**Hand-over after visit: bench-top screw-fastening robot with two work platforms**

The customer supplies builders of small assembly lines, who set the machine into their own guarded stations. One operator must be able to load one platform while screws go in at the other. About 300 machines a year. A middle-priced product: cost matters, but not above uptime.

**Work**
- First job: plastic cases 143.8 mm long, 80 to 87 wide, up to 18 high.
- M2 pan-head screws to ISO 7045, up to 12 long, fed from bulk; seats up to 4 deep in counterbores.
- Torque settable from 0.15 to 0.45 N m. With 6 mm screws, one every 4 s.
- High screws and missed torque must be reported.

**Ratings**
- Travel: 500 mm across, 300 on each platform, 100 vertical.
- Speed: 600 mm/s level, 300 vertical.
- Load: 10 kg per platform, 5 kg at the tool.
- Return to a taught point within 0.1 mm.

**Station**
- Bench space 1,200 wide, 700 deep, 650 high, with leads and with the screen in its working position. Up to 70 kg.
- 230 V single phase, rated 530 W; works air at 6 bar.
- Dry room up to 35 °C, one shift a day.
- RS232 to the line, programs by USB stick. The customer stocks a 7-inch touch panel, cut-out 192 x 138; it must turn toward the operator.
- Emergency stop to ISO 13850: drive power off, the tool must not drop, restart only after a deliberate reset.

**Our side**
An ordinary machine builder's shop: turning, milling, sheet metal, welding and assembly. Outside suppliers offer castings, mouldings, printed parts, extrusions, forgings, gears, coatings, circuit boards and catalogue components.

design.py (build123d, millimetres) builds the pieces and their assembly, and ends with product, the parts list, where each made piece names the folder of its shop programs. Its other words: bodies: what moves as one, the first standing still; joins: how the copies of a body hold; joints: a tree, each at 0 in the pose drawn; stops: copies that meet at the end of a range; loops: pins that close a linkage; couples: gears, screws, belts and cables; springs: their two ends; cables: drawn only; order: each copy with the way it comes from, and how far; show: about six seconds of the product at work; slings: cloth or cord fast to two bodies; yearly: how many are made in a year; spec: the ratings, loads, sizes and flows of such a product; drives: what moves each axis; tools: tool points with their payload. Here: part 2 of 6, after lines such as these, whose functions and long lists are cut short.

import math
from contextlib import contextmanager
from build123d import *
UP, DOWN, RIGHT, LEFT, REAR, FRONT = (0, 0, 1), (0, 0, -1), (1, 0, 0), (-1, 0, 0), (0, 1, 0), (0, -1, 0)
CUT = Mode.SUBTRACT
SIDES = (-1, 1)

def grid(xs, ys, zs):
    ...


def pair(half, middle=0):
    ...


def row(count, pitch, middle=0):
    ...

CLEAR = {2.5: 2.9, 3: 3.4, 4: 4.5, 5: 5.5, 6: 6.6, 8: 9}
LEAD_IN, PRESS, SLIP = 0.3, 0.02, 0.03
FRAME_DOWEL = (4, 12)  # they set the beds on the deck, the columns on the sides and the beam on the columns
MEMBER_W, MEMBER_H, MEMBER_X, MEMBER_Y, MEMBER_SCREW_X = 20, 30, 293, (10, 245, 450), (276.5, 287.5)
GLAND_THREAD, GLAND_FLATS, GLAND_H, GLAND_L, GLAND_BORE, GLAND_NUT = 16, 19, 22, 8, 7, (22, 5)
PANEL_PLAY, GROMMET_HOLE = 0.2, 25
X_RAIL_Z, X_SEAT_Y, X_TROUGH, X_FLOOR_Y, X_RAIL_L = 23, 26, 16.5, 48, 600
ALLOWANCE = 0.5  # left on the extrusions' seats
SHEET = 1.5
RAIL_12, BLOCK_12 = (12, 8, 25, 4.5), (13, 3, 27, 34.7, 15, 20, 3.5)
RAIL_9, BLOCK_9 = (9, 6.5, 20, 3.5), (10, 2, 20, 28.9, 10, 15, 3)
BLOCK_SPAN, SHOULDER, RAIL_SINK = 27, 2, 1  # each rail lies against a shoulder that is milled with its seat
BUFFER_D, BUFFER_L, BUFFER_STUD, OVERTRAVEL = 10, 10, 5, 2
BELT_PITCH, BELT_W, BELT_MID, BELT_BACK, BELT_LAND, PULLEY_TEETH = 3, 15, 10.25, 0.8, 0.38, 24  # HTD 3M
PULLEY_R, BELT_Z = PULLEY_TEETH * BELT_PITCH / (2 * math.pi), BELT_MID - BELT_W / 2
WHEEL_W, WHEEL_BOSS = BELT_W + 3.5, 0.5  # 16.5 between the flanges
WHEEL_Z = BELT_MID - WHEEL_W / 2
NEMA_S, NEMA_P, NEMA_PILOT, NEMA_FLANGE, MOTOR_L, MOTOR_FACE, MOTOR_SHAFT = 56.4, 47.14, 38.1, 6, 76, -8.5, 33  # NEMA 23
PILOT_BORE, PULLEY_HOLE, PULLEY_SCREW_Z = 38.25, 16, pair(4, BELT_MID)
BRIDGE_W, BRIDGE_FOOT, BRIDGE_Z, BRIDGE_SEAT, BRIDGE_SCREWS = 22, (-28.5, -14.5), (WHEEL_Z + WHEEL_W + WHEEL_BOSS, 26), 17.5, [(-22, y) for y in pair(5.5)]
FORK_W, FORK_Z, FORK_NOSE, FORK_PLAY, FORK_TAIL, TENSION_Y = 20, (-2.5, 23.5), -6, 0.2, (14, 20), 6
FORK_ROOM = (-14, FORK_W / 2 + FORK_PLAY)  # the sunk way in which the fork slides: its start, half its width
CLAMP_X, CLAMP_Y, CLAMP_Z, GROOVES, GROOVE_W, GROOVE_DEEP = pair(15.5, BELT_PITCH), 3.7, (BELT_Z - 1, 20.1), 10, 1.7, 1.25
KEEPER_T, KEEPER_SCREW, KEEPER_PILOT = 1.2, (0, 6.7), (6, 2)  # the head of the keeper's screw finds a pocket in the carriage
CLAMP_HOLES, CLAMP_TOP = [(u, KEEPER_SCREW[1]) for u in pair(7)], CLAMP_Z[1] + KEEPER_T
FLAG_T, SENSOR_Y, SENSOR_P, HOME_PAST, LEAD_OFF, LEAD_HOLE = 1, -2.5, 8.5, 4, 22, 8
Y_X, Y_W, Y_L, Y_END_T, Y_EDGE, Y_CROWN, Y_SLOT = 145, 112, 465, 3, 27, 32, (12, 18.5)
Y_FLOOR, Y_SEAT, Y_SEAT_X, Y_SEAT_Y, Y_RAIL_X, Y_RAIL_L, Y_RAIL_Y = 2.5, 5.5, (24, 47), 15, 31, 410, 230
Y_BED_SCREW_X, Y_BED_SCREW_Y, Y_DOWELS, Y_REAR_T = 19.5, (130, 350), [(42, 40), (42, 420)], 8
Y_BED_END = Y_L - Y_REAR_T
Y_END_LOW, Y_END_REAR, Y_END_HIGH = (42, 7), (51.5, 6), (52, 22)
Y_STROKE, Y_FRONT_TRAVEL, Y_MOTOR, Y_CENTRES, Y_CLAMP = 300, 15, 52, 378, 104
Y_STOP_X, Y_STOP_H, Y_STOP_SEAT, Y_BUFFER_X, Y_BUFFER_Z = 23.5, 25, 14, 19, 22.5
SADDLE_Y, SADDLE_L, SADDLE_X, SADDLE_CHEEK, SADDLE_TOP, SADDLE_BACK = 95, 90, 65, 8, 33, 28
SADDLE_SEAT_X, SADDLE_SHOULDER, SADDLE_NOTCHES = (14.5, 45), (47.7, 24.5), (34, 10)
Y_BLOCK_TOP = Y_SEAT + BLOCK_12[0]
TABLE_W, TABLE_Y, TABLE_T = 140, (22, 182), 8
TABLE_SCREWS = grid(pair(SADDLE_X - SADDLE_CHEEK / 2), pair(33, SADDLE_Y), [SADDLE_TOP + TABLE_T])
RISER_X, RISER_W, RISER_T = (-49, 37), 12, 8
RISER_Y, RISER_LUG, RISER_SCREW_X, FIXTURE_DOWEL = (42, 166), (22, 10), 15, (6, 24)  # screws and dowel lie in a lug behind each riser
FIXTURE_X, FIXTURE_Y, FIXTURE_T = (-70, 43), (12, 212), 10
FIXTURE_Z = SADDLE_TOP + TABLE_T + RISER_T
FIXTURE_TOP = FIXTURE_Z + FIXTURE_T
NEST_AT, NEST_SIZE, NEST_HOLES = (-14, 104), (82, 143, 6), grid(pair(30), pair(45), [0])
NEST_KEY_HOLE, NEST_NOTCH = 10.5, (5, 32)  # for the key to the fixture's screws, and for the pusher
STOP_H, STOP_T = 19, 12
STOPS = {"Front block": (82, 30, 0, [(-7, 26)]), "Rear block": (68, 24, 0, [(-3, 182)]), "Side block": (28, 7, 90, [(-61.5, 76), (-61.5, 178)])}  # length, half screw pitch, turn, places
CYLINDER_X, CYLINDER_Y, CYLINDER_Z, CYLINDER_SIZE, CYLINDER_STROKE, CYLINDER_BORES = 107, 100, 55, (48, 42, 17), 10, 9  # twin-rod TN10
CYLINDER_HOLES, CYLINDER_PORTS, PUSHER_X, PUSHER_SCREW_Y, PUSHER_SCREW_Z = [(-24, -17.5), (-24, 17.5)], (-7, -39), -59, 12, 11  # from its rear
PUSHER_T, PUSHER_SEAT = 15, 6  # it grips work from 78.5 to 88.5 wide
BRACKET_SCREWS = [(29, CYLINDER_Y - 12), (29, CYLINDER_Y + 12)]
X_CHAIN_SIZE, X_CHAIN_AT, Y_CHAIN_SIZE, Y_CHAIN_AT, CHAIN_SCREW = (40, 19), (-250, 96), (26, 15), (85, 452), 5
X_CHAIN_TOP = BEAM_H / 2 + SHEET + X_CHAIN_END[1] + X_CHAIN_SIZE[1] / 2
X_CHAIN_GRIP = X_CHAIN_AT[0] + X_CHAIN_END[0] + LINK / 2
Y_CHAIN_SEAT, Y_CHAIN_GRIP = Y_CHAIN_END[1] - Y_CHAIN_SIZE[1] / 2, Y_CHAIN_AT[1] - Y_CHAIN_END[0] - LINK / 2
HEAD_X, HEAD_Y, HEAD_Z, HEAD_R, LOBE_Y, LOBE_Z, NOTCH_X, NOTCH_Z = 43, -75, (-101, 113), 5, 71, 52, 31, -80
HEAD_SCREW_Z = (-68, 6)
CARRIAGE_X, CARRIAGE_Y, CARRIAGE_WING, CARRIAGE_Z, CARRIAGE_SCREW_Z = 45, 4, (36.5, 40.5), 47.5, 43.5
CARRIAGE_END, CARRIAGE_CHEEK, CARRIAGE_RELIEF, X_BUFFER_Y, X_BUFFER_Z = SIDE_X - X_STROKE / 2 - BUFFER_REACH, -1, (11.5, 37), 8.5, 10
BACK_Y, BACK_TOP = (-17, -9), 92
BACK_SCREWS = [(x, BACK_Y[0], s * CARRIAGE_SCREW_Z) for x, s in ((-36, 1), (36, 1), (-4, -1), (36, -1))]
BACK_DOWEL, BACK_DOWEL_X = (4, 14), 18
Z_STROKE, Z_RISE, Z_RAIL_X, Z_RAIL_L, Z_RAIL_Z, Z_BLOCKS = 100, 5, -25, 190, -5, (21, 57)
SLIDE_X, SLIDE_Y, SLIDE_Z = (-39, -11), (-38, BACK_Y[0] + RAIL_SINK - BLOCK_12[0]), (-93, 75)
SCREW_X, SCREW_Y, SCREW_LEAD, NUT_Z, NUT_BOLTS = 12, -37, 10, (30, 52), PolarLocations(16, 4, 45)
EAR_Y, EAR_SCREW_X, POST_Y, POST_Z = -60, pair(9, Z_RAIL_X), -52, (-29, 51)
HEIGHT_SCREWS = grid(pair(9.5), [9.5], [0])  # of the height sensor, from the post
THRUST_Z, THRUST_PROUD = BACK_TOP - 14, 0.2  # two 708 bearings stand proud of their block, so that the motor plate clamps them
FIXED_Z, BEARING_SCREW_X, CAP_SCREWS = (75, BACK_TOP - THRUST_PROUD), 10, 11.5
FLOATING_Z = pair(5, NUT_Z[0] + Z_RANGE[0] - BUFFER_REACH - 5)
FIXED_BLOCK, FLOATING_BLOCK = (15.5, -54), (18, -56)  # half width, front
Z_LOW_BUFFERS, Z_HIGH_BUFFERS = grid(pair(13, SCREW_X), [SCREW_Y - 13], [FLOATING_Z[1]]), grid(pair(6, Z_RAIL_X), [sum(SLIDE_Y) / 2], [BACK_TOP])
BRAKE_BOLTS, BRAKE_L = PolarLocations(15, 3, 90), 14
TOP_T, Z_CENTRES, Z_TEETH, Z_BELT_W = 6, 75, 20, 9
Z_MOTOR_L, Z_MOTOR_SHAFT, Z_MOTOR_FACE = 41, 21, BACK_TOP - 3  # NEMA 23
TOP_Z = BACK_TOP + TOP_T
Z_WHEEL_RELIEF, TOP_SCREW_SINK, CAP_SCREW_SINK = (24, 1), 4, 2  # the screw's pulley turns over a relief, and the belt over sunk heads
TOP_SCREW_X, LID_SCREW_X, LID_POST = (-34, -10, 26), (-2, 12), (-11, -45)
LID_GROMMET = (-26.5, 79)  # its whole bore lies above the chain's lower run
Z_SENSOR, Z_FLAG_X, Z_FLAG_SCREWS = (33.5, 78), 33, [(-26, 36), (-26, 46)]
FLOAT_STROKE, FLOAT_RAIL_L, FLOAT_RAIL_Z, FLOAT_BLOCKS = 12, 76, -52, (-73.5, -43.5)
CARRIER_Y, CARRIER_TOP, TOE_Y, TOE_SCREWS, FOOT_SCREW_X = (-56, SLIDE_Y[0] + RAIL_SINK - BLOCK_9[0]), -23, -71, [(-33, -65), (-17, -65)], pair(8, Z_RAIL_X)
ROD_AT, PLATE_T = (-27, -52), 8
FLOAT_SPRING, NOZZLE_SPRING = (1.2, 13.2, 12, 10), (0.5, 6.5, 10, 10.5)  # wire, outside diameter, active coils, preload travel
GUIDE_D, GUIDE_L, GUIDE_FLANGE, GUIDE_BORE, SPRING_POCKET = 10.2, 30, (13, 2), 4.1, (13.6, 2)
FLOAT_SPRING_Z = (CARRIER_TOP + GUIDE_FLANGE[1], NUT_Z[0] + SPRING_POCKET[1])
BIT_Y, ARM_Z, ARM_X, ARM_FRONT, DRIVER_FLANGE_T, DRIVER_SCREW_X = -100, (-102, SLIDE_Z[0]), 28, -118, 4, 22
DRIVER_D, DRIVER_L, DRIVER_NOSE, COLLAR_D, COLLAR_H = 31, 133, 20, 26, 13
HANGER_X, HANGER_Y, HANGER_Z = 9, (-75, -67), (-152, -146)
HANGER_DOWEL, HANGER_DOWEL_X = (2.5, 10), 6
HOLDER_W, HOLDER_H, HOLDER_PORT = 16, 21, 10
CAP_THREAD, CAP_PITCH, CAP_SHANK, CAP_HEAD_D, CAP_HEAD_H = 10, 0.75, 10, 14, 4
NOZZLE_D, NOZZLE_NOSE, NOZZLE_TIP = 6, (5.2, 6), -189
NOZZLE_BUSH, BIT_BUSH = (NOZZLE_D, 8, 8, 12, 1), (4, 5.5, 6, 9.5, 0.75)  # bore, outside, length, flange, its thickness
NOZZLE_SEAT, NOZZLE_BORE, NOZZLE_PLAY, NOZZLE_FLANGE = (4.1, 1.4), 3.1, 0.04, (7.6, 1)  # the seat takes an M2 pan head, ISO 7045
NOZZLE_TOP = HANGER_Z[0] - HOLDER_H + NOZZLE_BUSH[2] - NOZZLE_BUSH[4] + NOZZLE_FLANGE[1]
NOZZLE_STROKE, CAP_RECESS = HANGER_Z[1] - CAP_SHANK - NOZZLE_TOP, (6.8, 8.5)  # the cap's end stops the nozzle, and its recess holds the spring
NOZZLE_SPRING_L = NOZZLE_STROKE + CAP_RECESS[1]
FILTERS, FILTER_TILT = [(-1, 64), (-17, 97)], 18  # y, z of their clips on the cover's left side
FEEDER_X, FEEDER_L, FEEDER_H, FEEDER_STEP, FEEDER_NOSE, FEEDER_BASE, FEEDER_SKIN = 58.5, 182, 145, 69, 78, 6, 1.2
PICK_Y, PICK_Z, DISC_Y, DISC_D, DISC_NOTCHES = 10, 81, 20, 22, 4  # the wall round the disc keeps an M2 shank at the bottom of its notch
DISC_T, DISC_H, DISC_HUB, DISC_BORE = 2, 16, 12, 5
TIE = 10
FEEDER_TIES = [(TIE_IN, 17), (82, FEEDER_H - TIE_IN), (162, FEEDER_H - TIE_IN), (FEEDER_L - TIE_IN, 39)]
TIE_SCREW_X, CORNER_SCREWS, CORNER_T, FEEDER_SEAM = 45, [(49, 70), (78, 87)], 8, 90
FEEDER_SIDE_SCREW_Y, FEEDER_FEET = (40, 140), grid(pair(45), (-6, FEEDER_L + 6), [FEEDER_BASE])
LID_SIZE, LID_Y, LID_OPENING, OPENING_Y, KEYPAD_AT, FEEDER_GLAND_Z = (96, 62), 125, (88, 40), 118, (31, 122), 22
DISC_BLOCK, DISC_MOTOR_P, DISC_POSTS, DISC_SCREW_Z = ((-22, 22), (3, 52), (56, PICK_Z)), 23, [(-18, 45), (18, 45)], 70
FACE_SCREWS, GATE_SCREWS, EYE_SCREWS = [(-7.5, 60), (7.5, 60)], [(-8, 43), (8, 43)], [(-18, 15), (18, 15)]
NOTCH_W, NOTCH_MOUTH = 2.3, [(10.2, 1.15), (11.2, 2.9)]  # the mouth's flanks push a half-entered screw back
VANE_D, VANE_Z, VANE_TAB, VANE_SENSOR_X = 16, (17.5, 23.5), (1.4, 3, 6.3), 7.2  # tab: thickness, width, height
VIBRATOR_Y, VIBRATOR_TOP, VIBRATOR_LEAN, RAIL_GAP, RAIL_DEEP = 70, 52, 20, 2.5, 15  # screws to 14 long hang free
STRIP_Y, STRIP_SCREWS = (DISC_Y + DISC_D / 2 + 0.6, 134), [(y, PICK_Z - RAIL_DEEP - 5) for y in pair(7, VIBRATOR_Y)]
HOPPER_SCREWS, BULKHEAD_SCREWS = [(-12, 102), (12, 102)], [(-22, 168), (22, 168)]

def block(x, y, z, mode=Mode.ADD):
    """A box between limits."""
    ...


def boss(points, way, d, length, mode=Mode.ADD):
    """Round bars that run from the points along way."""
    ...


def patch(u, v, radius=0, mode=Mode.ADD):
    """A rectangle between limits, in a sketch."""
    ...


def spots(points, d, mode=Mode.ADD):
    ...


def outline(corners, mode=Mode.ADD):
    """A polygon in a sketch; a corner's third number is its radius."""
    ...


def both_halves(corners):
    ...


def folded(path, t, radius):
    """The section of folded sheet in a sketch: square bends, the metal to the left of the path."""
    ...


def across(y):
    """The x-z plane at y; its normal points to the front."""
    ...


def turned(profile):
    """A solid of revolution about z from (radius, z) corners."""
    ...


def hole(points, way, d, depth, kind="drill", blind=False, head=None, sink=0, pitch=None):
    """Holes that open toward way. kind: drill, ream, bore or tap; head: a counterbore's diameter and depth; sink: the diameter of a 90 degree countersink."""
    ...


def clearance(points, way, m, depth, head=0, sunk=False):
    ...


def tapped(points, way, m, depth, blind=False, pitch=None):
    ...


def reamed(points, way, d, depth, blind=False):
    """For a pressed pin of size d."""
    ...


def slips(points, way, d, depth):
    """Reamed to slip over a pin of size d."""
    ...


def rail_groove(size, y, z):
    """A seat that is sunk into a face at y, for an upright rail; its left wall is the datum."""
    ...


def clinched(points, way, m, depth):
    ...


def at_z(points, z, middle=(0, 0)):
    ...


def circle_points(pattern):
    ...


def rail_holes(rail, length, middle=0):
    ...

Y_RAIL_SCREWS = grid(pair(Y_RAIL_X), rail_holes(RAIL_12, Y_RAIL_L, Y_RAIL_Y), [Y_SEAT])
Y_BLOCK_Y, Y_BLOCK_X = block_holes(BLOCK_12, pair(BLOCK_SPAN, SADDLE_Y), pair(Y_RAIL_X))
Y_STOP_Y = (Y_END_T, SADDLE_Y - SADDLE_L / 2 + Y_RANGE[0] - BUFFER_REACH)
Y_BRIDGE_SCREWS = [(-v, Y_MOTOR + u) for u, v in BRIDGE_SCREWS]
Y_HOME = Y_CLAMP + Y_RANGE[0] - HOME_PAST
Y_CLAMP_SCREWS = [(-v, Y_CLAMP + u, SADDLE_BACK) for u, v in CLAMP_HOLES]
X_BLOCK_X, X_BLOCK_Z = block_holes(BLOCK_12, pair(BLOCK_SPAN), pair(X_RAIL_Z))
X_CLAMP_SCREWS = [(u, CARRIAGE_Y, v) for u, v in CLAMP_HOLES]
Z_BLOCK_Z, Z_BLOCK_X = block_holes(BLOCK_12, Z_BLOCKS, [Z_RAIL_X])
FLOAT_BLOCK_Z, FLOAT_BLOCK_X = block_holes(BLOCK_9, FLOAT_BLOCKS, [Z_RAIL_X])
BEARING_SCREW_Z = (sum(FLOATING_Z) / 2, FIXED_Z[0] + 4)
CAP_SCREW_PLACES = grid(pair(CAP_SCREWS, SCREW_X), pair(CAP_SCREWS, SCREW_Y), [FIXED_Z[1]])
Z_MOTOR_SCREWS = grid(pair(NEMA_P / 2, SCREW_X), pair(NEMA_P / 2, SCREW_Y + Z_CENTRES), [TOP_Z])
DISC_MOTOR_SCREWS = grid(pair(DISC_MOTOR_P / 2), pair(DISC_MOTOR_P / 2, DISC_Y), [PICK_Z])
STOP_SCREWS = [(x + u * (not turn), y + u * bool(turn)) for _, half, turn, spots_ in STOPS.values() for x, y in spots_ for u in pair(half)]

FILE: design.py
def make_idler_fork():
    with BuildPart() as part:
        block((FORK_NOSE, FORK_TAIL[1]), pair(FORK_W / 2), FORK_Z)
        block((FORK_NOSE, FORK_TAIL[0]), pair(FORK_W / 2), (WHEEL_Z - WHEEL_BOSS, WHEEL_Z + WHEEL_W + WHEEL_BOSS + FORK_PLAY), CUT)
        reamed([(0, 0, FORK_Z[1])], UP, 5, FORK_Z[1] - FORK_Z[0])
        tapped(grid([FORK_TAIL[1]], pair(TENSION_Y), [BELT_MID]), RIGHT, 4, FORK_TAIL[1] - FORK_TAIL[0])
    return part.part


def make_belt_clamp():
    land = PULLEY_R - BELT_LAND
    with BuildPart() as part:
        block(CLAMP_X, (CLAMP_Y, land), CLAMP_Z)
        for u in row(GROOVES, BELT_PITCH, sum(CLAMP_X) / 2):  # grooves that pinch the teeth of an HTD 3M belt, so that it has no play
            block(pair(GROOVE_W / 2, u), (land - GROOVE_DEEP, land), CLAMP_Z, CUT)
        tapped(at_z([*CLAMP_HOLES, KEEPER_SCREW], CLAMP_Z[1]), UP, 3, 6.5, True)
    return part.part


def make_belt_keeper():
    """One leg holds the belt's teeth in the clamp; the other is the blade for the home sensor."""
    back, blade = PULLEY_R + BELT_BACK + KEEPER_T, SENSOR_Y - KEEPER_T / 2
    with BuildPart() as part:
        with BuildSketch(Plane.YZ.offset(CLAMP_X[0])):
            folded([(back, BELT_Z + 2), (back, CLAMP_TOP), (blade, CLAMP_TOP), (blade, 7.5)], KEEPER_T, KEEPER_T)
        extrude(amount=CLAMP_X[1] - CLAMP_X[0])
        for s, end in zip(SIDES, CLAMP_X):
            block((s * 7, end), pair(1, SENSOR_Y), (0, 13), CUT)
        clearance(at_z([*CLAMP_HOLES, KEEPER_SCREW], CLAMP_TOP), UP, 3, KEEPER_T)
    return part.part


# ======================================================================== Y axes and fixtures
def y_bed_profile():
    shoulder = Y_RAIL_X + RAIL_12[0] / 2 - ALLOWANCE
    with BuildPart() as bar:
        with BuildSketch(across(Y_END_T)):
            outline(both_halves([(Y_W / 2, 0), (Y_W / 2, Y_SLOT[0]), (Y_SEAT_X[1], Y_SLOT[0]), (Y_SEAT_X[1], 10.5), (shoulder, 10.5),
                                 (shoulder, Y_SEAT + ALLOWANCE), (Y_SEAT_X[0], Y_SEAT + ALLOWANCE), (Y_SEAT_X[0], Y_FLOOR)]))
        extrude(amount=Y_END_T - Y_BED_END)
    return bar.part


def make_y_bed():
    ledge = Y_SEAT + SHOULDER
    with BuildPart() as part:
        add(y_bed_profile())
        for z, half in ((ledge, Y_SEAT_X[1]), (Y_SEAT, Y_RAIL_X + RAIL_12[0] / 2)):  # room for the blocks, and rail seats, open to the rear
            with BuildSketch(Plane.XY.offset(z)):
                patch(pair(half), (Y_SEAT_Y, Y_L + 9), 7.5)
            extrude(amount=Y_SLOT[0], mode=CUT)
        with BuildSketch():
            patch(pair(FORK_ROOM[1]), (Y_MOTOR + Y_CENTRES + FORK_ROOM[0], Y_L + 9), 5.5)
            with Locations(Y_DOWELS[1]):  # the rear dowel only sets the direction
                SlotCenterToCenter(2, FRAME_DOWEL[0] + 2 * SLIP, rotation=90)
        extrude(amount=ledge, mode=CUT)
        slips(at_z(Y_DOWELS[:1], ledge), UP, FRAME_DOWEL[0], ledge)
        tapped(Y_RAIL_SCREWS, UP, 3, Y_SEAT)
        clearance(grid([-SENSOR_Y], pair(SENSOR_P, Y_HOME), [Y_FLOOR]), UP, 3, Y_FLOOR)
        hole([(-SENSOR_Y, Y_HOME + LEAD_OFF, Y_FLOOR)], UP, LEAD_HOLE, Y_FLOOR)
        hole([(0, Y_MOTOR, Y_FLOOR)], UP, PULLEY_HOLE, Y_FLOOR, "bore")
        clearance(grid(pair(Y_BED_SCREW_X), MEMBER_Y + Y_BED_SCREW_Y, [Y_FLOOR]) + at_z(Y_BRIDGE_SCREWS, Y_FLOOR), UP, 4, Y_FLOOR)
        for y, way, (x, z) in ((Y_END_T, FRONT, Y_END_LOW), (Y_BED_END, REAR, Y_END_REAR)):
            tapped(grid(pair(x), [y], [z]), way, 3, 7, True)
    return part.part


def y_stop_bar():
    with BuildPart() as bar:
        block(pair(Y_STOP_X), Y_STOP_Y, (Y_FLOOR, Y_FLOOR + Y_STOP_H))
    return bar.part


def make_y_stop():
    """It carries the front buffers, and is held by the bed's two front screws."""
    wall = MEMBER_Y[0] + 5
    with BuildPart() as part:
        add(y_stop_bar())
        block(pair(Y_STOP_X), (Y_STOP_Y[0], wall), (Y_FLOOR + Y_STOP_SEAT, Y_FLOOR + Y_STOP_H), CUT)
        clearance(grid(pair(Y_BED_SCREW_X), MEMBER_Y[:1], [Y_FLOOR + Y_STOP_SEAT]), UP, 4, Y_STOP_SEAT)
        tapped(grid(pair(Y_BUFFER_X), Y_STOP_Y[1:], [Y_BUFFER_Z]), REAR, 3, Y_STOP_Y[1] - wall)
    return part.part


def crown(bottom, wall=0):
    """The outline of a Y axis above bottom, or of the room inside its cover."""
    half, edge = Y_W / 2 - wall, Y_EDGE - wall * 0.85
    with BuildSketch() as face:
        with BuildLine():
            ThreePointArc((-half, edge), (0, Y_CROWN - wall), (half, edge))
            Polyline((half, edge), (half, bottom), (-half, bottom), (-half, edge))
        make_face()
        fillet(face.vertices().group_by(Axis.Y)[-1], 2)
    return face.sketch


def y_cover_profile():
    with BuildPart() as bar:
        with BuildSketch(across(Y_END_T)):
            add(crown(Y_SLOT[1]))
            add(crown(0, 2), mode=CUT)
            for s in SIDES:  # screw bosses
                patch((s * (Y_END_HIGH[0] - 2.8), s * (Y_W / 2 - 1)), (Y_SLOT[1], Y_EDGE - 0.4))
        extrude(amount=Y_END_T - Y_BED_END)
    return bar.part


def make_y_cover():
    with BuildPart() as part:
        add(y_cover_profile())
        for y, way in ((Y_END_T, FRONT), (Y_BED_END, REAR)):
            tapped(grid(pair(Y_END_HIGH[0]), [y], [Y_END_HIGH[1]]), way, 3, 7, True)
    return part.part


def y_end_plate(t, low_screw):
    with BuildPart() as part:
        extrude(Plane.XZ * crown(0), amount=-t)
        clearance([(s * x, 0, z) for s in SIDES for x, z in (low_screw, Y_END_HIGH)], FRONT, 3, t)
    return part.part


def make_y_front_plate():
    return y_end_plate(Y_END_T, Y_END_LOW)


def make_y_rear_plate():
    """It takes the belt's pull and the rear buffers."""
    with BuildPart() as part:
        add(y_end_plate(Y_REAR_T, Y_END_REAR))
        clearance(grid(pair(TENSION_Y), [0], [Y_FLOOR + BELT_MID]), FRONT, 4, Y_REAR_T)
        tapped(grid(pair(Y_BUFFER_X), [0], [Y_BUFFER_Z]), FRONT, 3, Y_REAR_T)
    return part.part


def saddle_profile(stock=ALLOWANCE):
    """Its wings pass through the slots between bed and cover."""
    seat, top, cheek, wing = Y_BLOCK_TOP - stock, SADDLE_TOP + stock, SADDLE_X - SADDLE_CHEEK, (Y_SLOT[0] + 1, Y_SLOT[1] - 1)
    (inner, outer), (side, shoulder) = SADDLE_SEAT_X, SADDLE_SHOULDER
    with BuildPart() as bar:
        with BuildSketch(across(SADDLE_Y)):
            outline(both_halves([(inner, Y_FLOOR + CLAMP_TOP), (inner, seat), (outer, seat), (outer, wing[0]), (cheek, wing[0]), (cheek, 6), (SADDLE_X, 6, 1), (SADDLE_X, top), (cheek, top),
                                 (cheek, wing[1]), (side, wing[1]), (side, shoulder, 1), (26, shoulder), (26, SADDLE_BACK, 1)]))
        extrude(amount=SADDLE_L / 2, both=True)
    return bar.part


def make_saddle():
    under = Y_FLOOR + CLAMP_TOP
    with BuildPart() as part:
        add(saddle_profile(0))
        with BuildSketch(Plane.XY.offset(under)):  # round the pulley bridge and the idler fork
            for s, deep in zip(SIDES, SADDLE_NOTCHES):
                patch(pair(BRIDGE_W / 2 + 1), pair(deep, SADDLE_Y + s * SADDLE_L / 2), 5.5)
        extrude(amount=SADDLE_BACK - under, mode=CUT)
        for x in Y_BLOCK_X:
            top = SADDLE_BACK if abs(x) < Y_RAIL_X else SADDLE_SHOULDER[1]
            clearance(grid([x], Y_BLOCK_Y, [top]), UP, 3, top - Y_BLOCK_TOP, head=top - Y_BLOCK_TOP - 3)
        clearance(Y_CLAMP_SCREWS, UP, 3, SADDLE_BACK - under, sunk=True)
        hole([(-KEEPER_SCREW[1], Y_CLAMP, under)], DOWN, *KEEPER_PILOT, "bore", True)
        tapped(at_z(TABLE_SCREWS, SADDLE_TOP), UP, 4, 8, True)
    return part.part


def make_table():
    top = SADDLE_TOP + TABLE_T
    with BuildPart() as part:
        with BuildSketch(Plane.XY.offset(SADDLE_TOP)):
            patch(pair(TABLE_W / 2), TABLE_Y, 7)
        extrude(amount=TABLE_T)
        clearance(TABLE_SCREWS, UP, 4, TABLE_T, head=4.4)
        tapped(grid(pair(RISER_SCREW_X), RISER_Y, [top]), UP, 5, TABLE_T)
        reamed(grid([0], RISER_Y, [top]), UP, FIXTURE_DOWEL[0], TABLE_T)
    return part.part


def make_riser():
    """Either face may lie on top."""
    (lug, reach), half = RISER_LUG, RISER_W / 2
    with BuildPart() as part:
        with BuildSketch():
            outline([(RISER_X[0], -reach - half), (RISER_X[1], -reach - half), (RISER_X[1], half - reach), (lug, half - reach, 5.5), (lug, half, 3),
                     (-lug, half, 3), (-lug, half - reach, 5.5), (RISER_X[0], half - reach)])
        extrude(amount=RISER_T / 2, both=True)
        clearance(grid(pair(RISER_SCREW_X), [0], [RISER_T / 2]), UP, 5, RISER_T)
        clearance([(0, 0, RISER_T / 2)], UP, FIXTURE_DOWEL[0], RISER_T)
    return part.part


def fixture_plate(side):
    handed = lambda points: [(side * p[0], p[1], FIXTURE_TOP) for p in points]
    with BuildPart() as part:
        with BuildSketch(Plane.XY.offset(FIXTURE_Z)):
            patch([side * x for x in FIXTURE_X], FIXTURE_Y, 2)
            patch((side * 36.5, side * 60), pair(23, CYLINDER_Y), 5.5, CUT)  # room for the cylinder's plate
        extrude(amount=FIXTURE_T)
        clearance(grid(pair(RISER_SCREW_X), RISER_Y, [FIXTURE_TOP]), UP, 5, FIXTURE_T, head=5.5)
        slips(grid([0], RISER_Y, [FIXTURE_TOP]), UP, FIXTURE_DOWEL[0], FIXTURE_T)
        clearance(handed(BRACKET_SCREWS), UP, 4, FIXTURE_T, head=4.4)
        tapped(handed(STOP_SCREWS + at_z(NEST_HOLES, 0, NEST_AT)), UP, 4, FIXTURE_T)
    return part.part


def make_left_fixture_plate():
    return fixture_plate(-1)


def make_right_fixture_plate():
    return fixture_plate(1)


def make_nest():
    w, l, t = NEST_SIZE
    with BuildPart() as part:
        with BuildSketch():
            RectangleRounded(w, l, 3)
            patch((w / 2 - NEST_NOTCH[0], w), pair(NEST_NOTCH[1]), 4.2, CUT)
        extrude(amount=t)
        with BuildSketch(Plane.XY.offset(t)):  # relief under the workpiece
            RectangleRounded(w - 42, l - 40, 8)
        extrude(amount=-2, mode=CUT)
        clearance(at_z(NEST_HOLES, t), UP, 4, t, sunk=True)
        hole(grid(pair(RISER_SCREW_X, -NEST_AT[0]), [y - NEST_AT[1] for y in RISER_Y], [t]), UP, NEST_KEY_HOLE, t)
    return part.part


def locating_block(name):
    length, half = STOPS[name][:2]
    with BuildPart() as part:
        with BuildSketch(Plane.XZ):
            outline(both_halves([(length / 2, 0), (length / 2, STOP_H, 3)]))
        extrude(amount=STOP_T / 2, both=True)
        clearance(grid(pair(half), [0], [STOP_H]), UP, 4, STOP_H, head=7)
    return part.part


def make_front_block():
    return locating_block("Front block")


def make_rear_block():
    return locating_block("Rear block")


def make_side_block():
    return locating_block("Side block")


def make_pusher():
    """In the cylinder's coordinates: x = 0 is the cylinder's rear."""
    with BuildPart() as part:
        with BuildSketch(Plane.YZ.offset(PUSHER_X)):
            patch(pair(26), (5, CYLINDER_SIZE[2]), 2)
        extrude(amount=-PUSHER_T)
        clearance(grid([PUSHER_X - PUSHER_T], pair(PUSHER_SCREW_Y), [PUSHER_SCREW_Z]), LEFT, 3, PUSHER_T, head=PUSHER_T - PUSHER_SEAT)
    return part.part


def cylinder_bracket(side):
    handed = lambda points, z: [(side * p[0], p[1], z) for p in points]
    chain, ends = pair(14, Y_CHAIN_AT[0]), pair(CYLINDER_SIZE[1] / 2, CYLINDER_Y)
    with BuildPart() as part:
        with BuildSketch(Plane.XY.offset(FIXTURE_Z)):
            corners = [(FIXTURE_X[1] + 1, ends[0]), (chain[0], ends[0], 5.5), (chain[0], Y_CHAIN_GRIP - 9, 3), (chain[1], Y_CHAIN_GRIP - 9, 3), (chain[1], ends[0], 5.5),
                       (CYLINDER_X, ends[0], 2), (CYLINDER_X, ends[1], 2), (FIXTURE_X[1] + 1, ends[1])]
            outline([(side * c[0], *c[1:]) for c in corners])
        extrude(amount=CYLINDER_Z - FIXTURE_Z)
        block((side * 21, side * 58), ends, (FIXTURE_Z - 7, FIXTURE_Z))  # the foot, under the fixture plate
        block([side * x for x in chain], (Y_CHAIN_GRIP - 9, ends[0] - 6), (Y_CHAIN_SEAT, CYLINDER_Z), CUT)
        tapped(handed(BRACKET_SCREWS, FIXTURE_Z), UP, 4, 7)
        tapped(handed(at_z(CYLINDER_HOLES, 0, (CYLINDER_X, CYLINDER_Y)), CYLINDER_Z), UP, 3, CYLINDER_Z - FIXTURE_Z)
        tapped(handed([(x, Y_CHAIN_GRIP) for x in pair(CHAIN_SCREW, Y_CHAIN_AT[0])], Y_CHAIN_SEAT), UP, 3, Y_CHAIN_SEAT - FIXTURE_Z)
    return part.part


def make_left_cylinder_bracket():
    return cylinder_bracket(-1)


def make_right_cylinder_bracket():
    return cylinder_bracket(1)


# ======================================================================== Head
def make_x_carriage():
    seat, post, pad = X_SEAT_Y - BLOCK_12[0], X_FLOOR_Y - CLAMP_TOP, X_BUFFER_Z + BUFFER_D / 2 + 1
    with BuildPart() as part:
        with BuildSketch(across(seat)):  # a pad at each end carries the buffers
            outline(both_halves([(CARRIAGE_X, -CARRIAGE_WING[1]), (CARRIAGE_X, -pad - 6, 8), (CARRIAGE_END, -pad), (CARRIAGE_END, pad), (CARRIAGE_X, pad + 6, 8), (CARRIAGE_X, CARRIAGE_WING[1])]))
        extrude(amount=seat - CARRIAGE_Y)
        for s in SIDES:  # wings through the slots above and below the cover, cheeks for the back plate, and reliefs for the beam's screw bosses
            block(pair(CARRIAGE_X), (BACK_Y[1], CARRIAGE_Y), [s * z for z in CARRIAGE_WING])
            block(pair(CARRIAGE_X), (BACK_Y[1], CARRIAGE_CHEEK), (s * CARRIAGE_WING[0], s * CARRIAGE_Z))
            block(pair(CARRIAGE_END), (CARRIAGE_RELIEF[0], seat), (s * CARRIAGE_RELIEF[1], s * CARRIAGE_Z), CUT)
        with BuildSketch(across(seat)):  # post for the belt clamp, between the rail blocks
            outline(both_halves([(13, -5, 2), (13, 6.8), (6, 11)]))
        extrude(amount=seat - post)
        clearance(grid(X_BLOCK_X, [CARRIAGE_Y], X_BLOCK_Z), FRONT, 3, seat - CARRIAGE_Y, head=4)
        clearance(X_CLAMP_SCREWS, FRONT, 3, post - CARRIAGE_Y, head=4)
        hole([(0, post, KEEPER_SCREW[1])], REAR, *KEEPER_PILOT, "bore", True)
        tapped([(x, BACK_Y[1], z) for x, _, z in BACK_SCREWS], FRONT, 4, CARRIAGE_CHEEK - BACK_Y[1])
        reamed(grid([BACK_DOWEL_X], [BACK_Y[1]], pair(CARRIAGE_SCREW_Z)), FRONT, BACK_DOWEL[0], CARRIAGE_CHEEK - BACK_Y[1])
        for s in SIDES:
            tapped(grid([s * CARRIAGE_END], [X_BUFFER_Y], pair(X_BUFFER_Z)), (s, 0, 0), 3, BUFFER_STUD + 1, True)
    return part.part


def make_z_back_plate():
    half, t, mid = HEAD_X - SHEET, BACK_Y[1] - BACK_Y[0], sum(BACK_Y) / 2
    with BuildPart() as part:
        block(pair(half), BACK_Y, (HEAD_Z[0], BACK_TOP))
        rail_groove(RAIL_12, BACK_Y[0], (HEAD_Z[0] - 9, BACK_TOP + 9))
        clearance(BACK_SCREWS, FRONT, 4, t, head=4.4)
        slips(grid([BACK_DOWEL_X], [BACK_Y[0]], pair(CARRIAGE_SCREW_Z)), FRONT, BACK_DOWEL[0], t)
        tapped(grid([Z_RAIL_X], [BACK_Y[0] + RAIL_SINK], rail_holes(RAIL_12, Z_RAIL_L, Z_RAIL_Z)), FRONT, 3, t - RAIL_SINK)
        tapped(grid([Z_SENSOR[0]], [BACK_Y[0]], pair(SENSOR_P, Z_SENSOR[1])), FRONT, 3, t)
        clearance(grid(pair(BEARING_SCREW_X, SCREW_X), [BACK_Y[0]], BEARING_SCREW_Z), FRONT, 4, t)
        tapped(grid(TOP_SCREW_X, [mid], [BACK_TOP]), UP, 4, 8, True)
        for s in SIDES:
            tapped(grid([s * half], [mid], HEAD_SCREW_Z), (s, 0, 0), 3, 6, True)
    return part.part


def make_z_slide():
    t = SLIDE_Y[1] - SLIDE_Y[0]
    with BuildPart() as part:
        block(SLIDE_X, SLIDE_Y, SLIDE_Z)
        rail_groove(RAIL_9, SLIDE_Y[0], (SLIDE_Z[0] - 9, FLOAT_RAIL_Z + FLOAT_RAIL_L / 2 + 5))
        clearance(grid(Z_BLOCK_X, [SLIDE_Y[0]], Z_BLOCK_Z), FRONT, 3, t, head=4)
        tapped(grid(EAR_SCREW_X, [SLIDE_Y[0]], [sum(NUT_Z) / 2]), FRONT, 4, t)
        tapped(grid([Z_RAIL_X], [SLIDE_Y[0] + RAIL_SINK], rail_holes(RAIL_9, FLOAT_RAIL_L, FLOAT_RAIL_Z)), FRONT, 3, t - RAIL_SINK)
        tapped(grid(FOOT_SCREW_X, [sum(SLIDE_Y) / 2], [SLIDE_Z[0]]), DOWN, 4, 8, True)
    return part.part


def make_nut_bracket():
    with BuildPart() as part:
        with BuildSketch(Plane.XY.offset(NUT_Z[0])):
            outline([(SLIDE_X[0], EAR_Y, 2), (Z_FLAG_X, EAR_Y, 2), (Z_FLAG_X, -20), (SLIDE_X[1] + 2, -20), (SLIDE_X[1] + 2, SLIDE_Y[0]), (SLIDE_X[0], SLIDE_Y[0])])
            spots([(SLIDE_X[1] + 1, SLIDE_Y[0] + 1)], 7, CUT)  # corner relief
        extrude(amount=NUT_Z[1] - NUT_Z[0])
        hole([(SCREW_X, SCREW_Y, NUT_Z[1])], UP, 24 + SLIP, NUT_Z[1] - NUT_Z[0], "bore", sink=25)
        tapped(at_z(circle_points(NUT_BOLTS), NUT_Z[1], (SCREW_X, SCREW_Y)), UP, 4, 9, True)
        hole([(Z_RAIL_X, POST_Y, NUT_Z[1])], UP, 5.5, NUT_Z[1] - NUT_Z[0])  # the spring post rises through here into the height sensor
        hole([(Z_RAIL_X, POST_Y, NUT_Z[0])], DOWN, *SPRING_POCKET, "bore", True)
        tapped(at_z(HEIGHT_SCREWS, NUT_Z[1], (Z_RAIL_X, POST_Y)), UP, 3, 4, True)
        clearance(grid(EAR_SCREW_X, [EAR_Y], [sum(NUT_Z) / 2]), FRONT, 4, SLIDE_Y[0] - EAR_Y, head=4.4)
        tapped([(Z_FLAG_X, y, z) for y, z in Z_FLAG_SCREWS], RIGHT, 3, 4.5, True)
    return part.part


def make_z_flag():
    with BuildPart() as part:
        with BuildSketch(Plane.YZ.offset(Z_FLAG_X)):
            patch(pair(3.5, Z_FLAG_SCREWS[0][0]), (NUT_Z[0], Z_SENSOR[1] - Z_RISE), 1)
        extrude(amount=FLAG_T)
        clearance([(Z_FLAG_X + FLAG_T, y, z) for y, z in Z_FLAG_SCREWS], RIGHT, 3, FLAG_T)
    return part.part


def bearing_block(size, z, screw_z):
    (left, right), front = pair(size[0], SCREW_X), size[1]
    with BuildPart() as part:
        with BuildSketch(Plane.XY.offset(z[0])):
            outline([(left, front, 2), (right, front, 2), (right, BACK_Y[0]), (left, BACK_Y[0])])
        extrude(amount=z[1] - z[0])
        tapped(grid(pair(BEARING_SCREW_X, SCREW_X), [BACK_Y[0]], [screw_z]), REAR, 4, 7.5, True)
    return part.part


def make_fixed_bearing_block():
    with BuildPart() as part:
        add(bearing_block(FIXED_BLOCK, FIXED_Z, BEARING_SCREW_Z[1]))
        hole([(SCREW_X, SCREW_Y, FIXED_Z[1])], UP, 18, FIXED_Z[1] - FIXED_Z[0], "bore")
        hole([(SCREW_X, SCREW_Y, FIXED_Z[1])], UP, 22, FIXED_Z[1] - THRUST_Z, "bore", True, sink=23)
        tapped(CAP_SCREW_PLACES, UP, 3, 7, True)
    return part.part


def make_floating_bearing_block():
    with BuildPart() as part:
        add(bearing_block(FLOATING_BLOCK, FLOATING_Z, BEARING_SCREW_Z[0]))
        hole([(SCREW_X, SCREW_Y, FLOATING_Z[1])], UP, 19, FLOATING_Z[1] - FLOATING_Z[0], "bore", sink=20)  # a 626 bearing, free to slide
        tapped(at_z(circle_points(BRAKE_BOLTS), FLOATING_Z[1], (SCREW_X, SCREW_Y)) + Z_LOW_BUFFERS, UP, 3, FLOATING_Z[1] - FLOATING_Z[0])
    return part.part

def make_z_motor_plate():
    (left, right), front, rear, ear = pair(29, SCREW_X), FIXED_BLOCK[1], LOBE_Y - SHEET, (SLIDE_Y[0] - 4, BACK_Y[1] + 2)
    with BuildPart() as part:
        with BuildSketch(Plane.XY.offset(TOP_Z)):  # the ear over the slide carries the upper buffers
            outline([(left, front, 2), (right, front, 2), (right, rear, 2), (left, rear, 2), (left, ear[1], 5.5), (SLIDE_X[0], ear[1], 2), (SLIDE_X[0], ear[0], 2), (left, ear[0], 5.5)])
            with Locations((SCREW_X, SCREW_Y + Z_CENTRES)):  # the motor slides to tighten the belt
                SlotCenterToCenter(3, PILOT_BORE, rotation=90, mode=CUT)
            with Locations(*[p[:2] for p in Z_MOTOR_SCREWS]):
                SlotCenterToCenter(3, CLEAR[4], rotation=90, mode=CUT)
        extrude(amount=Z_MOTOR_FACE - TOP_Z)
        block((SLIDE_X[0], right), (front, SCREW_Y + Z_CENTRES - NEMA_S / 2 - 2), (Z_MOTOR_FACE, BACK_TOP), CUT)
        hole([(SCREW_X, SCREW_Y, TOP_Z)], UP, 18, TOP_T, "bore")  # its rim holds the bearings' outer rings
        hole([(SCREW_X, SCREW_Y, TOP_Z)], UP, *Z_WHEEL_RELIEF, "bore", True)
        clearance(at_z(CAP_SCREW_PLACES, TOP_Z), UP, 3, TOP_T, head=CAP_SCREW_SINK)
        clearance(grid(TOP_SCREW_X, [sum(BACK_Y) / 2], [TOP_Z]), UP, 4, TOP_T, head=TOP_SCREW_SINK)
        tapped(at_z([LID_POST, *Z_HIGH_BUFFERS], TOP_Z), UP, 3, TOP_T)
        tapped(grid(LID_SCREW_X, [LOBE_Y - SHEET], [BACK_TOP + TOP_T / 2]), REAR, 3, 6, True)
    return part.part


def make_slide_foot():
    with BuildPart() as part:
        with BuildSketch(Plane.XY.offset(SLIDE_Z[0])):
            patch(SLIDE_X, (CARRIER_Y[0] - 1, SLIDE_Y[1] + 2), 2)
        extrude(amount=-PLATE_T)
        clearance(grid(FOOT_SCREW_X, [sum(SLIDE_Y) / 2], [SLIDE_Z[0] - PLATE_T]), DOWN, 4, PLATE_T, head=4.4)
        clearance([(*ROD_AT, SLIDE_Z[0] - PLATE_T)], DOWN, 4, PLATE_T)
    return part.part


def make_float_carrier():
    with BuildPart() as part:
        block(SLIDE_X, CARRIER_Y, (SLIDE_Z[0], CARRIER_TOP))
        block(SLIDE_X, (TOE_Y, CARRIER_Y[0]), (SLIDE_Z[0], SLIDE_Z[0] + 10))
        clearance(grid(FLOAT_BLOCK_X, [CARRIER_Y[0]], FLOAT_BLOCK_Z), FRONT, 3, CARRIER_Y[1] - CARRIER_Y[0], head=3.5)
        tapped(at_z(TOE_SCREWS, SLIDE_Z[0]), DOWN, 4, 10)
        tapped([(*ROD_AT, SLIDE_Z[0])], DOWN, 4, 7.5, True)
        tapped([(Z_RAIL_X, POST_Y, CARRIER_TOP)], UP, 4, 7, True)
    return part.part


def make_spring_guide():
    """It covers the post's thread, and centres the float spring."""
    bore, r, (flange, t) = GUIDE_BORE / 2, GUIDE_D / 2, GUIDE_FLANGE
    return turned([(bore, 0), (flange / 2, 0), (flange / 2, t), (r, t), (r, t + GUIDE_L - 3), (r - 1, t + GUIDE_L), (bore, t + GUIDE_L)])


def make_driver_arm():
    t, rear = ARM_Z[1] - ARM_Z[0], CARRIER_Y[0] - 2.5
    with BuildPart() as part:
        with BuildSketch(Plane.XY.offset(ARM_Z[0])):
            outline([(-ARM_X, ARM_FRONT, 2), (ARM_X, ARM_FRONT, 2), (ARM_X, rear, 2), (SLIDE_X[0], rear, 2), (SLIDE_X[0], TOE_Y, 2), (-ARM_X, TOE_Y, 4.5)])
        extrude(amount=t)
        hole([(0, BIT_Y, ARM_Z[1])], UP, DRIVER_NOSE + SLIP, t, "bore", sink=DRIVER_NOSE + 1)  # it centres the driver's nose
        tapped(grid(pair(DRIVER_SCREW_X), [BIT_Y], [ARM_Z[1]]), UP, 4, t)
        clearance([(0, sum(HANGER_Y) / 2, ARM_Z[1])], UP, 3, t, head=3.4)
        slips(grid(pair(HANGER_DOWEL_X), [sum(HANGER_Y) / 2], [ARM_Z[1]]), UP, HANGER_DOWEL[0], t)
        clearance(at_z(TOE_SCREWS, ARM_Z[0]), DOWN, 4, t, head=4.4)
    return part.part


def make_driver_flange():
    top = ARM_Z[1] + DRIVER_FLANGE_T
    with BuildPart() as part:
        with BuildSketch(Plane.XY.offset(ARM_Z[1])):
            patch(pair(ARM_X), pair(BIT_Y - ARM_FRONT, BIT_Y), 2)
        extrude(amount=DRIVER_FLANGE_T)
        hole([(0, BIT_Y, top)], UP, DRIVER_NOSE + 1, DRIVER_FLANGE_T, "bore")
        clearance(grid(pair(DRIVER_SCREW_X), [BIT_Y], [top]), UP, 4, DRIVER_FLANGE_T)
    return part.part


def make_nozzle_bracket():
    with BuildPart() as part:
        with BuildSketch(Plane.YZ):
            outline([(HANGER_Y[1], ARM_Z[0]), (HANGER_Y[0], ARM_Z[0]), (HANGER_Y[0], HANGER_Z[1], 8), (BIT_Y - 9, HANGER_Z[1]), (BIT_Y - 9, HANGER_Z[0]), (HANGER_Y[1], HANGER_Z[0], 10)])
        extrude(amount=HANGER_X, both=True)
        slips([(0, BIT_Y, HANGER_Z[1])], UP, CAP_THREAD, HANGER_Z[1] - HANGER_Z[0])
        tapped([(0, sum(HANGER_Y) / 2, ARM_Z[0])], UP, 3, 7.5, True)
        reamed(grid(pair(HANGER_DOWEL_X), [sum(HANGER_Y) / 2], [ARM_Z[0]]), UP, HANGER_DOWEL[0], 7, True)
    return part.part


def make_nozzle_holder():
    """z = 0 is its top, under the bracket."""
    with BuildPart() as part:
        with BuildSketch():
            RectangleRounded(HOLDER_W, HOLDER_W - 2, 2)
        extrude(amount=-HOLDER_H)
        reamed([(0, 0, -HOLDER_H)], DOWN, NOZZLE_BUSH[1], HOLDER_H - 5)
        tapped([(0, 0, 0)], UP, CAP_THREAD, 5.5, True, CAP_PITCH)
        for s in SIDES:  # vacuum and sensing ports
            tapped([(s * HOLDER_W / 2, 0, -HOLDER_PORT)], (s, 0, 0), 5, HOLDER_W / 2 - 3)
    return part.part


def holder_cap_blank():
    """z = 0 is the underside of its head. Its shank is a pilot in the bracket, and its bore takes the bit's bush."""
    bore, recess, r, head, seat = (BIT_BUSH[1] - PRESS) / 2, CAP_RECESS[0] / 2, CAP_THREAD / 2, CAP_HEAD_D / 2, CAP_RECESS[1] - CAP_SHANK
    return turned([(bore, seat), (recess, seat), (recess, -CAP_SHANK), (r - 0.5, -CAP_SHANK), (r, 0.5 - CAP_SHANK), (r, 0),
                   (head, 0), (head, CAP_HEAD_H - 0.5), (head - 0.5, CAP_HEAD_H), (bore, CAP_HEAD_H)])


def make_holder_cap():
    with BuildPart() as part:
        add(holder_cap_blank())
        for s in SIDES:  # flats for a 12 spanner
            block((s * 6, s * 8), pair(8), (0, CAP_HEAD_H), CUT)
    return part.part


def make_nozzle():
    """z = 0 is the top of its flange. The vacuum draws the screw's head onto the shoulder of its seat."""
    tip, r, bore, (flange, t) = NOZZLE_TIP - NOZZLE_TOP, (NOZZLE_D - NOZZLE_PLAY) / 2, NOZZLE_BORE / 2, NOZZLE_FLANGE
    seat, floor, nose, step_ = NOZZLE_SEAT[0] / 2, tip + NOZZLE_SEAT[1], NOZZLE_NOSE[0] / 2, tip + NOZZLE_NOSE[1]
    return turned([(bore, floor), (seat, floor), (seat, tip + LEAD_IN), (seat + LEAD_IN, tip), (nose, tip), (nose, step_ - 1), (r, step_), (r, -t), (flange / 2, -t), (flange / 2, 0), (bore, 0)])


FLOAT_SPRING_L = FLOAT_SPRING_Z[1] - FLOAT_SPRING_Z[0]


def coil(spring, length):
    wire, outer = spring[:2]
    return turned([(outer / 2 - wire, 0), (outer / 2, 0), (outer / 2, length), (outer / 2 - wire, length)])


def make_float_spring():
    return coil(FLOAT_SPRING, FLOAT_SPRING_L)


def make_nozzle_spring():
    return coil(NOZZLE_SPRING, NOZZLE_SPRING_L)


def make_head_cover():
    with BuildPart() as part:
        with BuildSketch(Plane.XY.offset(HEAD_Z[0])):
            folded([(-HEAD_X, LOBE_Y), (-HEAD_X, HEAD_Y), (HEAD_X, HEAD_Y), (HEAD_X, BACK_Y[1])], SHEET, HEAD_R)
        extrude(amount=HEAD_Z[1] - HEAD_Z[0])
        with BuildSketch(Plane.YZ):  # clear of the beam
            patch((BACK_Y[1], LOBE_Y + 9), (HEAD_Z[0] - 9, LOBE_Z), 1.5)
        extrude(amount=-HEAD_X, mode=CUT)
        with BuildSketch(across(HEAD_Y)):  # the driver's arm comes out here
            patch(pair(NOTCH_X), (HEAD_Z[0] - 9, NOTCH_Z), 3)
        extrude(amount=-SHEET, mode=CUT)
        for s in SIDES:
            clearance(grid([s * HEAD_X], [sum(BACK_Y) / 2], HEAD_SCREW_Z), (s, 0, 0), 3, SHEET)
        clinched([(-HEAD_X, y, z) for y, z in FILTERS], LEFT, 3, SHEET)
    return part.part


def make_head_lid():
    inner, top = HEAD_X - SHEET - 0.3, HEAD_Z[1]
    with BuildPart() as part:
        with BuildSketch(Plane.XY.offset(top)):
            outline([(-inner, HEAD_Y + SHEET + 0.3, HEAD_R), (inner, HEAD_Y + SHEET + 0.3, HEAD_R), (inner, BACK_Y[1] - 1), (HEAD_X - 4, BACK_Y[1] - 1), (HEAD_X - 4, LOBE_Y - 4), (-inner, LOBE_Y - 4)])
        extrude(amount=-SHEET)
        with BuildSketch(Plane.YZ.offset(-inner)):  # rear wall of the lobe
            folded([(LOBE_Y, LOBE_Z), (LOBE_Y, top), (LOBE_Y - 4, top)], SHEET, SHEET)
        extrude(amount=inner + HEAD_X - 4)
        with BuildSketch(across(BACK_Y[1] + 0.5)):  # its right wall
            folded([(HEAD_X, LOBE_Z), (HEAD_X, top), (HEAD_X - 4, top)], SHEET, SHEET)
        extrude(amount=BACK_Y[1] + 4.5 - LOBE_Y)
        clearance([(*LID_POST, top)], UP, 3, SHEET)
        clearance(grid(LID_SCREW_X, [LOBE_Y], [BACK_TOP + TOP_T / 2]), REAR, 3, SHEET)
        hole([(LID_GROMMET[0], LOBE_Y, LID_GROMMET[1])], REAR, GROMMET_HOLE, SHEET)
    return part.part


def make_chain_bracket():
    with BuildPart() as part:
        with BuildSketch(Plane.YZ.offset(-10)):
            folded([(X_CHAIN_AT[1] + X_CHAIN_SIZE[0] / 2, X_CHAIN_TOP + SHEET), (LOBE_Y, X_CHAIN_TOP + SHEET), (LOBE_Y, BACK_TOP - 4)], SHEET, SHEET)
        extrude(amount=30)
        with BuildSketch(Plane.XY.offset(X_CHAIN_TOP)):  # tongue over the chain's last link
            patch((X_CHAIN_GRIP - 8, 0), pair(14, X_CHAIN_AT[1]), 2)
        extrude(amount=SHEET)
        clearance(grid(LID_SCREW_X, [LOBE_Y + SHEET], [BACK_TOP + TOP_T / 2]), REAR, 3, SHEET)
        clearance(grid([X_CHAIN_GRIP], pair(CHAIN_SCREW, X_CHAIN_AT[1]), [X_CHAIN_TOP + SHEET]), UP, 3, SHEET)
    return part.part


# ======================================================================== Screw presenter
def make_feeder_base():
    with BuildPart() as part:
        with BuildSketch():
            patch(pair(FEEDER_X), (-12, FEEDER_L + 12), 3)
            with Locations(*[p[:2] for p in FEEDER_FEET]):  # it slides to bring the pick-up point under the bit
                SlotCenterToCenter(4, CLEAR[4], rotation=90, mode=CUT)
        extrude(amount=FEEDER_BASE)
        clearance(at_z(DISC_POSTS + HOPPER_SCREWS + [(0, y) for y in pair(10, VIBRATOR_Y)], 0), DOWN, 4, FEEDER_BASE, sunk=True)
        tapped(at_z(BULKHEAD_SCREWS, 0), DOWN, 4, FEEDER_BASE)
        tapped(grid([VANE_SENSOR_X], pair(SENSOR_P, DISC_Y), [0]), DOWN, 3, FEEDER_BASE)
        for s in SIDES:
            tapped(grid([s * FEEDER_X], FEEDER_SIDE_SCREW_Y, [FEEDER_BASE / 2]), (s, 0, 0), 3, 6, True)
    return part.part


def make_feeder_side():
    with BuildPart() as part:
        with BuildSketch(Plane.YZ):
            outline([(-0.5, 0), (FEEDER_L + 0.5, 0), (FEEDER_L + 0.5, FEEDER_H + 0.5, 6), (FEEDER_STEP - 0.5, FEEDER_H + 0.5, 6), (FEEDER_STEP - 0.5, FEEDER_NOSE + 0.5, 2), (-0.5, FEEDER_NOSE + 0.5, 4)])
            with Locations(*[(y, z) for y in (122, 161) for z in (47, 92)]):  # four fields of vents
                with GridLocations(10, 11, 3, 3):
                    SlotOverall(6, 3, rotation=90, mode=CUT)
        extrude(amount=SHEET / 2, both=True)
        clearance([(SHEET / 2, y, z) for y, z in FEEDER_TIES + CORNER_SCREWS + [(y, FEEDER_BASE / 2) for y in FEEDER_SIDE_SCREW_Y]], RIGHT, 3, SHEET)
    return part.part


def feeder_tie_bar():
    with BuildPart() as bar:
        Box(2 * FEEDER_X, TIE, TIE)
    return bar.part


def make_feeder_tie():
    with BuildPart() as part:
        add(feeder_tie_bar())
        tapped(grid(pair(TIE_SCREW_X), [0], [TIE / 2]), UP, 3, TIE)
        for s in SIDES:
            tapped([(s * FEEDER_X, 0, 0)], (s, 0, 0), 3, 6, True)
    return part.part


def make_feeder_corner():
    """It carries the step of the front, and the side plate's two screws there."""
    under, behind = FEEDER_NOSE - FEEDER_SKIN, FEEDER_STEP + FEEDER_SKIN + 2
    with BuildPart() as part:
        with BuildSketch(Plane.YZ):
            outline([(43, 64, 2), (84, 64, 2), (84, 93, 2), (behind, 93, 2), (behind, under, 3.5), (43, under, 2)])
        extrude(amount=CORNER_T / 2, both=True)
        tapped([(CORNER_T / 2, y, z) for y, z in CORNER_SCREWS], RIGHT, 3, CORNER_T)
    return part.part


def make_feeder_nose():
    with BuildPart() as part:
        with BuildSketch(Plane.YZ):
            folded([(FEEDER_STEP - 0.3, FEEDER_NOSE), (0, FEEDER_NOSE), (0, FEEDER_BASE + 0.5)], FEEDER_SKIN, 2)
        extrude(amount=FEEDER_X - 0.2, both=True)
        block(pair(16.5), (0, 5), (51, FEEDER_NOSE), CUT)  # round the face plate
        block(pair(23), (0, FEEDER_STEP), (FEEDER_NOSE - 7, FEEDER_NOSE), CUT)  # round the disc block
        clearance(grid(pair(TIE_SCREW_X), [0], [FEEDER_TIES[0][1]]), FRONT, 3, FEEDER_SKIN)
    return part.part


def make_feeder_front():
    with BuildPart() as part:
        with BuildSketch(Plane.YZ):
            folded([(FEEDER_SEAM, FEEDER_H), (FEEDER_STEP, FEEDER_H), (FEEDER_STEP, FEEDER_NOSE - 0.5)], FEEDER_SKIN, 2)
        extrude(amount=FEEDER_X - 0.2, both=True)
        block(pair(23), pair(5, FEEDER_STEP), (FEEDER_NOSE - 1, 95), CUT)  # window over the rail
        block(pair(20, KEYPAD_AT[0]), pair(5, FEEDER_STEP), pair(9, KEYPAD_AT[1]), CUT)
        clearance(grid(pair(TIE_SCREW_X), [FEEDER_TIES[1][0]], [FEEDER_H]), UP, 3, FEEDER_SKIN)
    return part.part


def make_feeder_back():
    with BuildPart() as part:
        with BuildSketch(Plane.YZ):
            folded([(FEEDER_L, FEEDER_BASE + 0.5), (FEEDER_L, FEEDER_H), (FEEDER_SEAM + 0.3, FEEDER_H)], FEEDER_SKIN, 2)
        extrude(amount=FEEDER_X - 0.2, both=True)
        with BuildSketch(Plane.XY.offset(FEEDER_H)):
            patch(pair(LID_OPENING[0] / 2), pair(LID_OPENING[1] / 2, OPENING_Y), 5)
        extrude(amount=-FEEDER_SKIN, mode=CUT)
        clearance(grid(pair(TIE_SCREW_X), [FEEDER_TIES[2][0]], [FEEDER_H]), UP, 3, FEEDER_SKIN)
        clearance(grid(pair(TIE_SCREW_X), [FEEDER_L], [FEEDER_TIES[3][1]]), REAR, 3, FEEDER_SKIN)
        hole([(0, FEEDER_L, FEEDER_GLAND_Z)], REAR, GLAND_THREAD + PANEL_PLAY, FEEDER_SKIN)
    return part.part


def make_feeder_lid():
    w, l = LID_OPENING
    with BuildPart() as part:
        with BuildSketch():
            RectangleRounded(*LID_SIZE, 7)
        extrude(amount=2)
        with BuildSketch():
            patch(pair(w / 2 - 0.4), pair(l / 2 - 0.4, OPENING_Y - LID_Y), 4.6)
        extrude(amount=-4)
        clearance([(0, 0, 2)], UP, 4, 6)
    return part.part


def make_disc_block():
    x, y, z = DISC_BLOCK
    with BuildPart() as part:
        block(x, y, z)
        block(pair(3.3), (DISC_Y, y[1]), (PICK_Z - RAIL_DEEP, PICK_Z), CUT)  # the rail ends in this slot
        hole([(0, DISC_Y, PICK_Z)], UP, 22.1, z[1] - z[0], "bore", head=(DISC_D + 0.4, z[1] - z[0] - 4))  # NEMA 11 pilot
        clearance(DISC_MOTOR_SCREWS, UP, 2.5, z[1] - z[0], head=8)
        tapped(at_z(GATE_SCREWS + EYE_SCREWS, PICK_Z), UP, 3, 7, True)
        tapped(at_z(DISC_POSTS, z[0]), DOWN, 4, 10, True)
        tapped([(u, y[0], v) for u, v in FACE_SCREWS], FRONT, 3, 5, True)
        hole([(x[1], DISC_Y, DISC_SCREW_Z)], RIGHT, 4, x[1] - DISC_D / 2 + 1)  # for the key to the disc's set screw
    return part.part


def index_disc_blank():
    """z = 0 is its top."""
    bore, hub = DISC_BORE / 2, DISC_HUB / 2
    return turned([(bore, -DISC_H), (hub - LEAD_IN, -DISC_H), (hub, LEAD_IN - DISC_H), (hub, -DISC_T), (DISC_D / 2, -DISC_T), (DISC_D / 2, 0), (bore, 0)])


def make_index_disc():
    with BuildPart() as part:
        add(index_disc_blank())
        with BuildSketch():  # each notch takes the shank of one M2 screw
            with PolarLocations(DISC_Y - PICK_Y + 2, DISC_NOTCHES):
                SlotCenterToCenter(4, NOTCH_W)
            with PolarLocations(0, DISC_NOTCHES):
                Polygon(*[(r, -half) for r, half in NOTCH_MOUTH], *NOTCH_MOUTH[::-1], align=None)
        extrude(amount=-DISC_T, mode=CUT)
        tapped([(DISC_HUB / 2, 0, DISC_SCREW_Z - PICK_Z)], RIGHT, 3, 4.2)
    return part.part


def make_disc_vane():
    """On the rear shaft of the disc's motor: a tab for each notch passes the home sensor."""
    t, w, h = VANE_TAB
    with BuildPart() as part:
        boss([(0, 0, VANE_Z[0])], UP, VANE_D, VANE_Z[1] - VANE_Z[0])
        with BuildSketch(Plane.XY.offset(VANE_Z[0])):
            with PolarLocations(VANE_D / 2, DISC_NOTCHES):
                Rectangle(2 * t, w)
            Circle(VANE_D / 2, mode=Mode.INTERSECT)
        extrude(amount=-h)
        slips([(0, 0, VANE_Z[1])], UP, DISC_BORE, VANE_Z[1] - VANE_Z[0])
        tapped([(VANE_D / 2, 0, sum(VANE_Z) / 2)], RIGHT, 3, 6.2)
    return part.part


def make_face_plate():
    with BuildPart() as part:
        with BuildSketch(across(DISC_BLOCK[1][0])):
            patch(pair(15.5), (52, FEEDER_NOSE), 1.5)
            patch(pair(4), (71, FEEDER_NOSE + 5), 1, CUT)
            spots([(-10, 72), (10, 72)], 3, CUT)
        extrude(amount=SHEET)
        clearance([(u, DISC_BLOCK[1][0] - SHEET, v) for u, v in FACE_SCREWS], FRONT, 3, SHEET)
    return part.part


def make_rail_gate():
    """It keeps the heads down where they enter the disc."""
    with BuildPart() as part:
        with BuildSketch(across(GATE_SCREWS[0][1])):
            patch(pair(13), (PICK_Z, PICK_Z + 14))
            patch(pair(3.3), (PICK_Z, PICK_Z + 2.2), mode=CUT)
        extrude(amount=8, both=True)
        clearance(at_z(GATE_SCREWS, PICK_Z + 14), UP, 3, 14)
    return part.part


def make_rail_core():
    with BuildPart() as part:
        block(pair(12), pair(14, VIBRATOR_Y), (VIBRATOR_TOP, VIBRATOR_TOP + 4))
        block(pair(RAIL_GAP / 2), pair(14, VIBRATOR_Y), (VIBRATOR_TOP, PICK_Z - RAIL_DEEP))
        clearance(grid(pair(8), [VIBRATOR_Y], [VIBRATOR_TOP + 4]), UP, 3, 4)
        clearance([(RAIL_GAP / 2, y, z) for y, z in STRIP_SCREWS], RIGHT, 3, RAIL_GAP)
    return part.part


def make_rail_strip():
    with BuildPart() as part:
        with BuildSketch(Plane.YZ):
            outline([(STRIP_Y[0], PICK_Z - 12), (54, PICK_Z - 12), (56, VIBRATOR_TOP + 5, 1), (84, VIBRATOR_TOP + 5, 1), (86, PICK_Z - 12), (STRIP_Y[1], PICK_Z - 12, 2), (STRIP_Y[1], PICK_Z), (STRIP_Y[0], PICK_Z)])
        extrude(amount=SHEET / 2, both=True)
        clearance([(SHEET / 2, y, z) for y, z in STRIP_SCREWS], RIGHT, 3, SHEET)
    return part.part
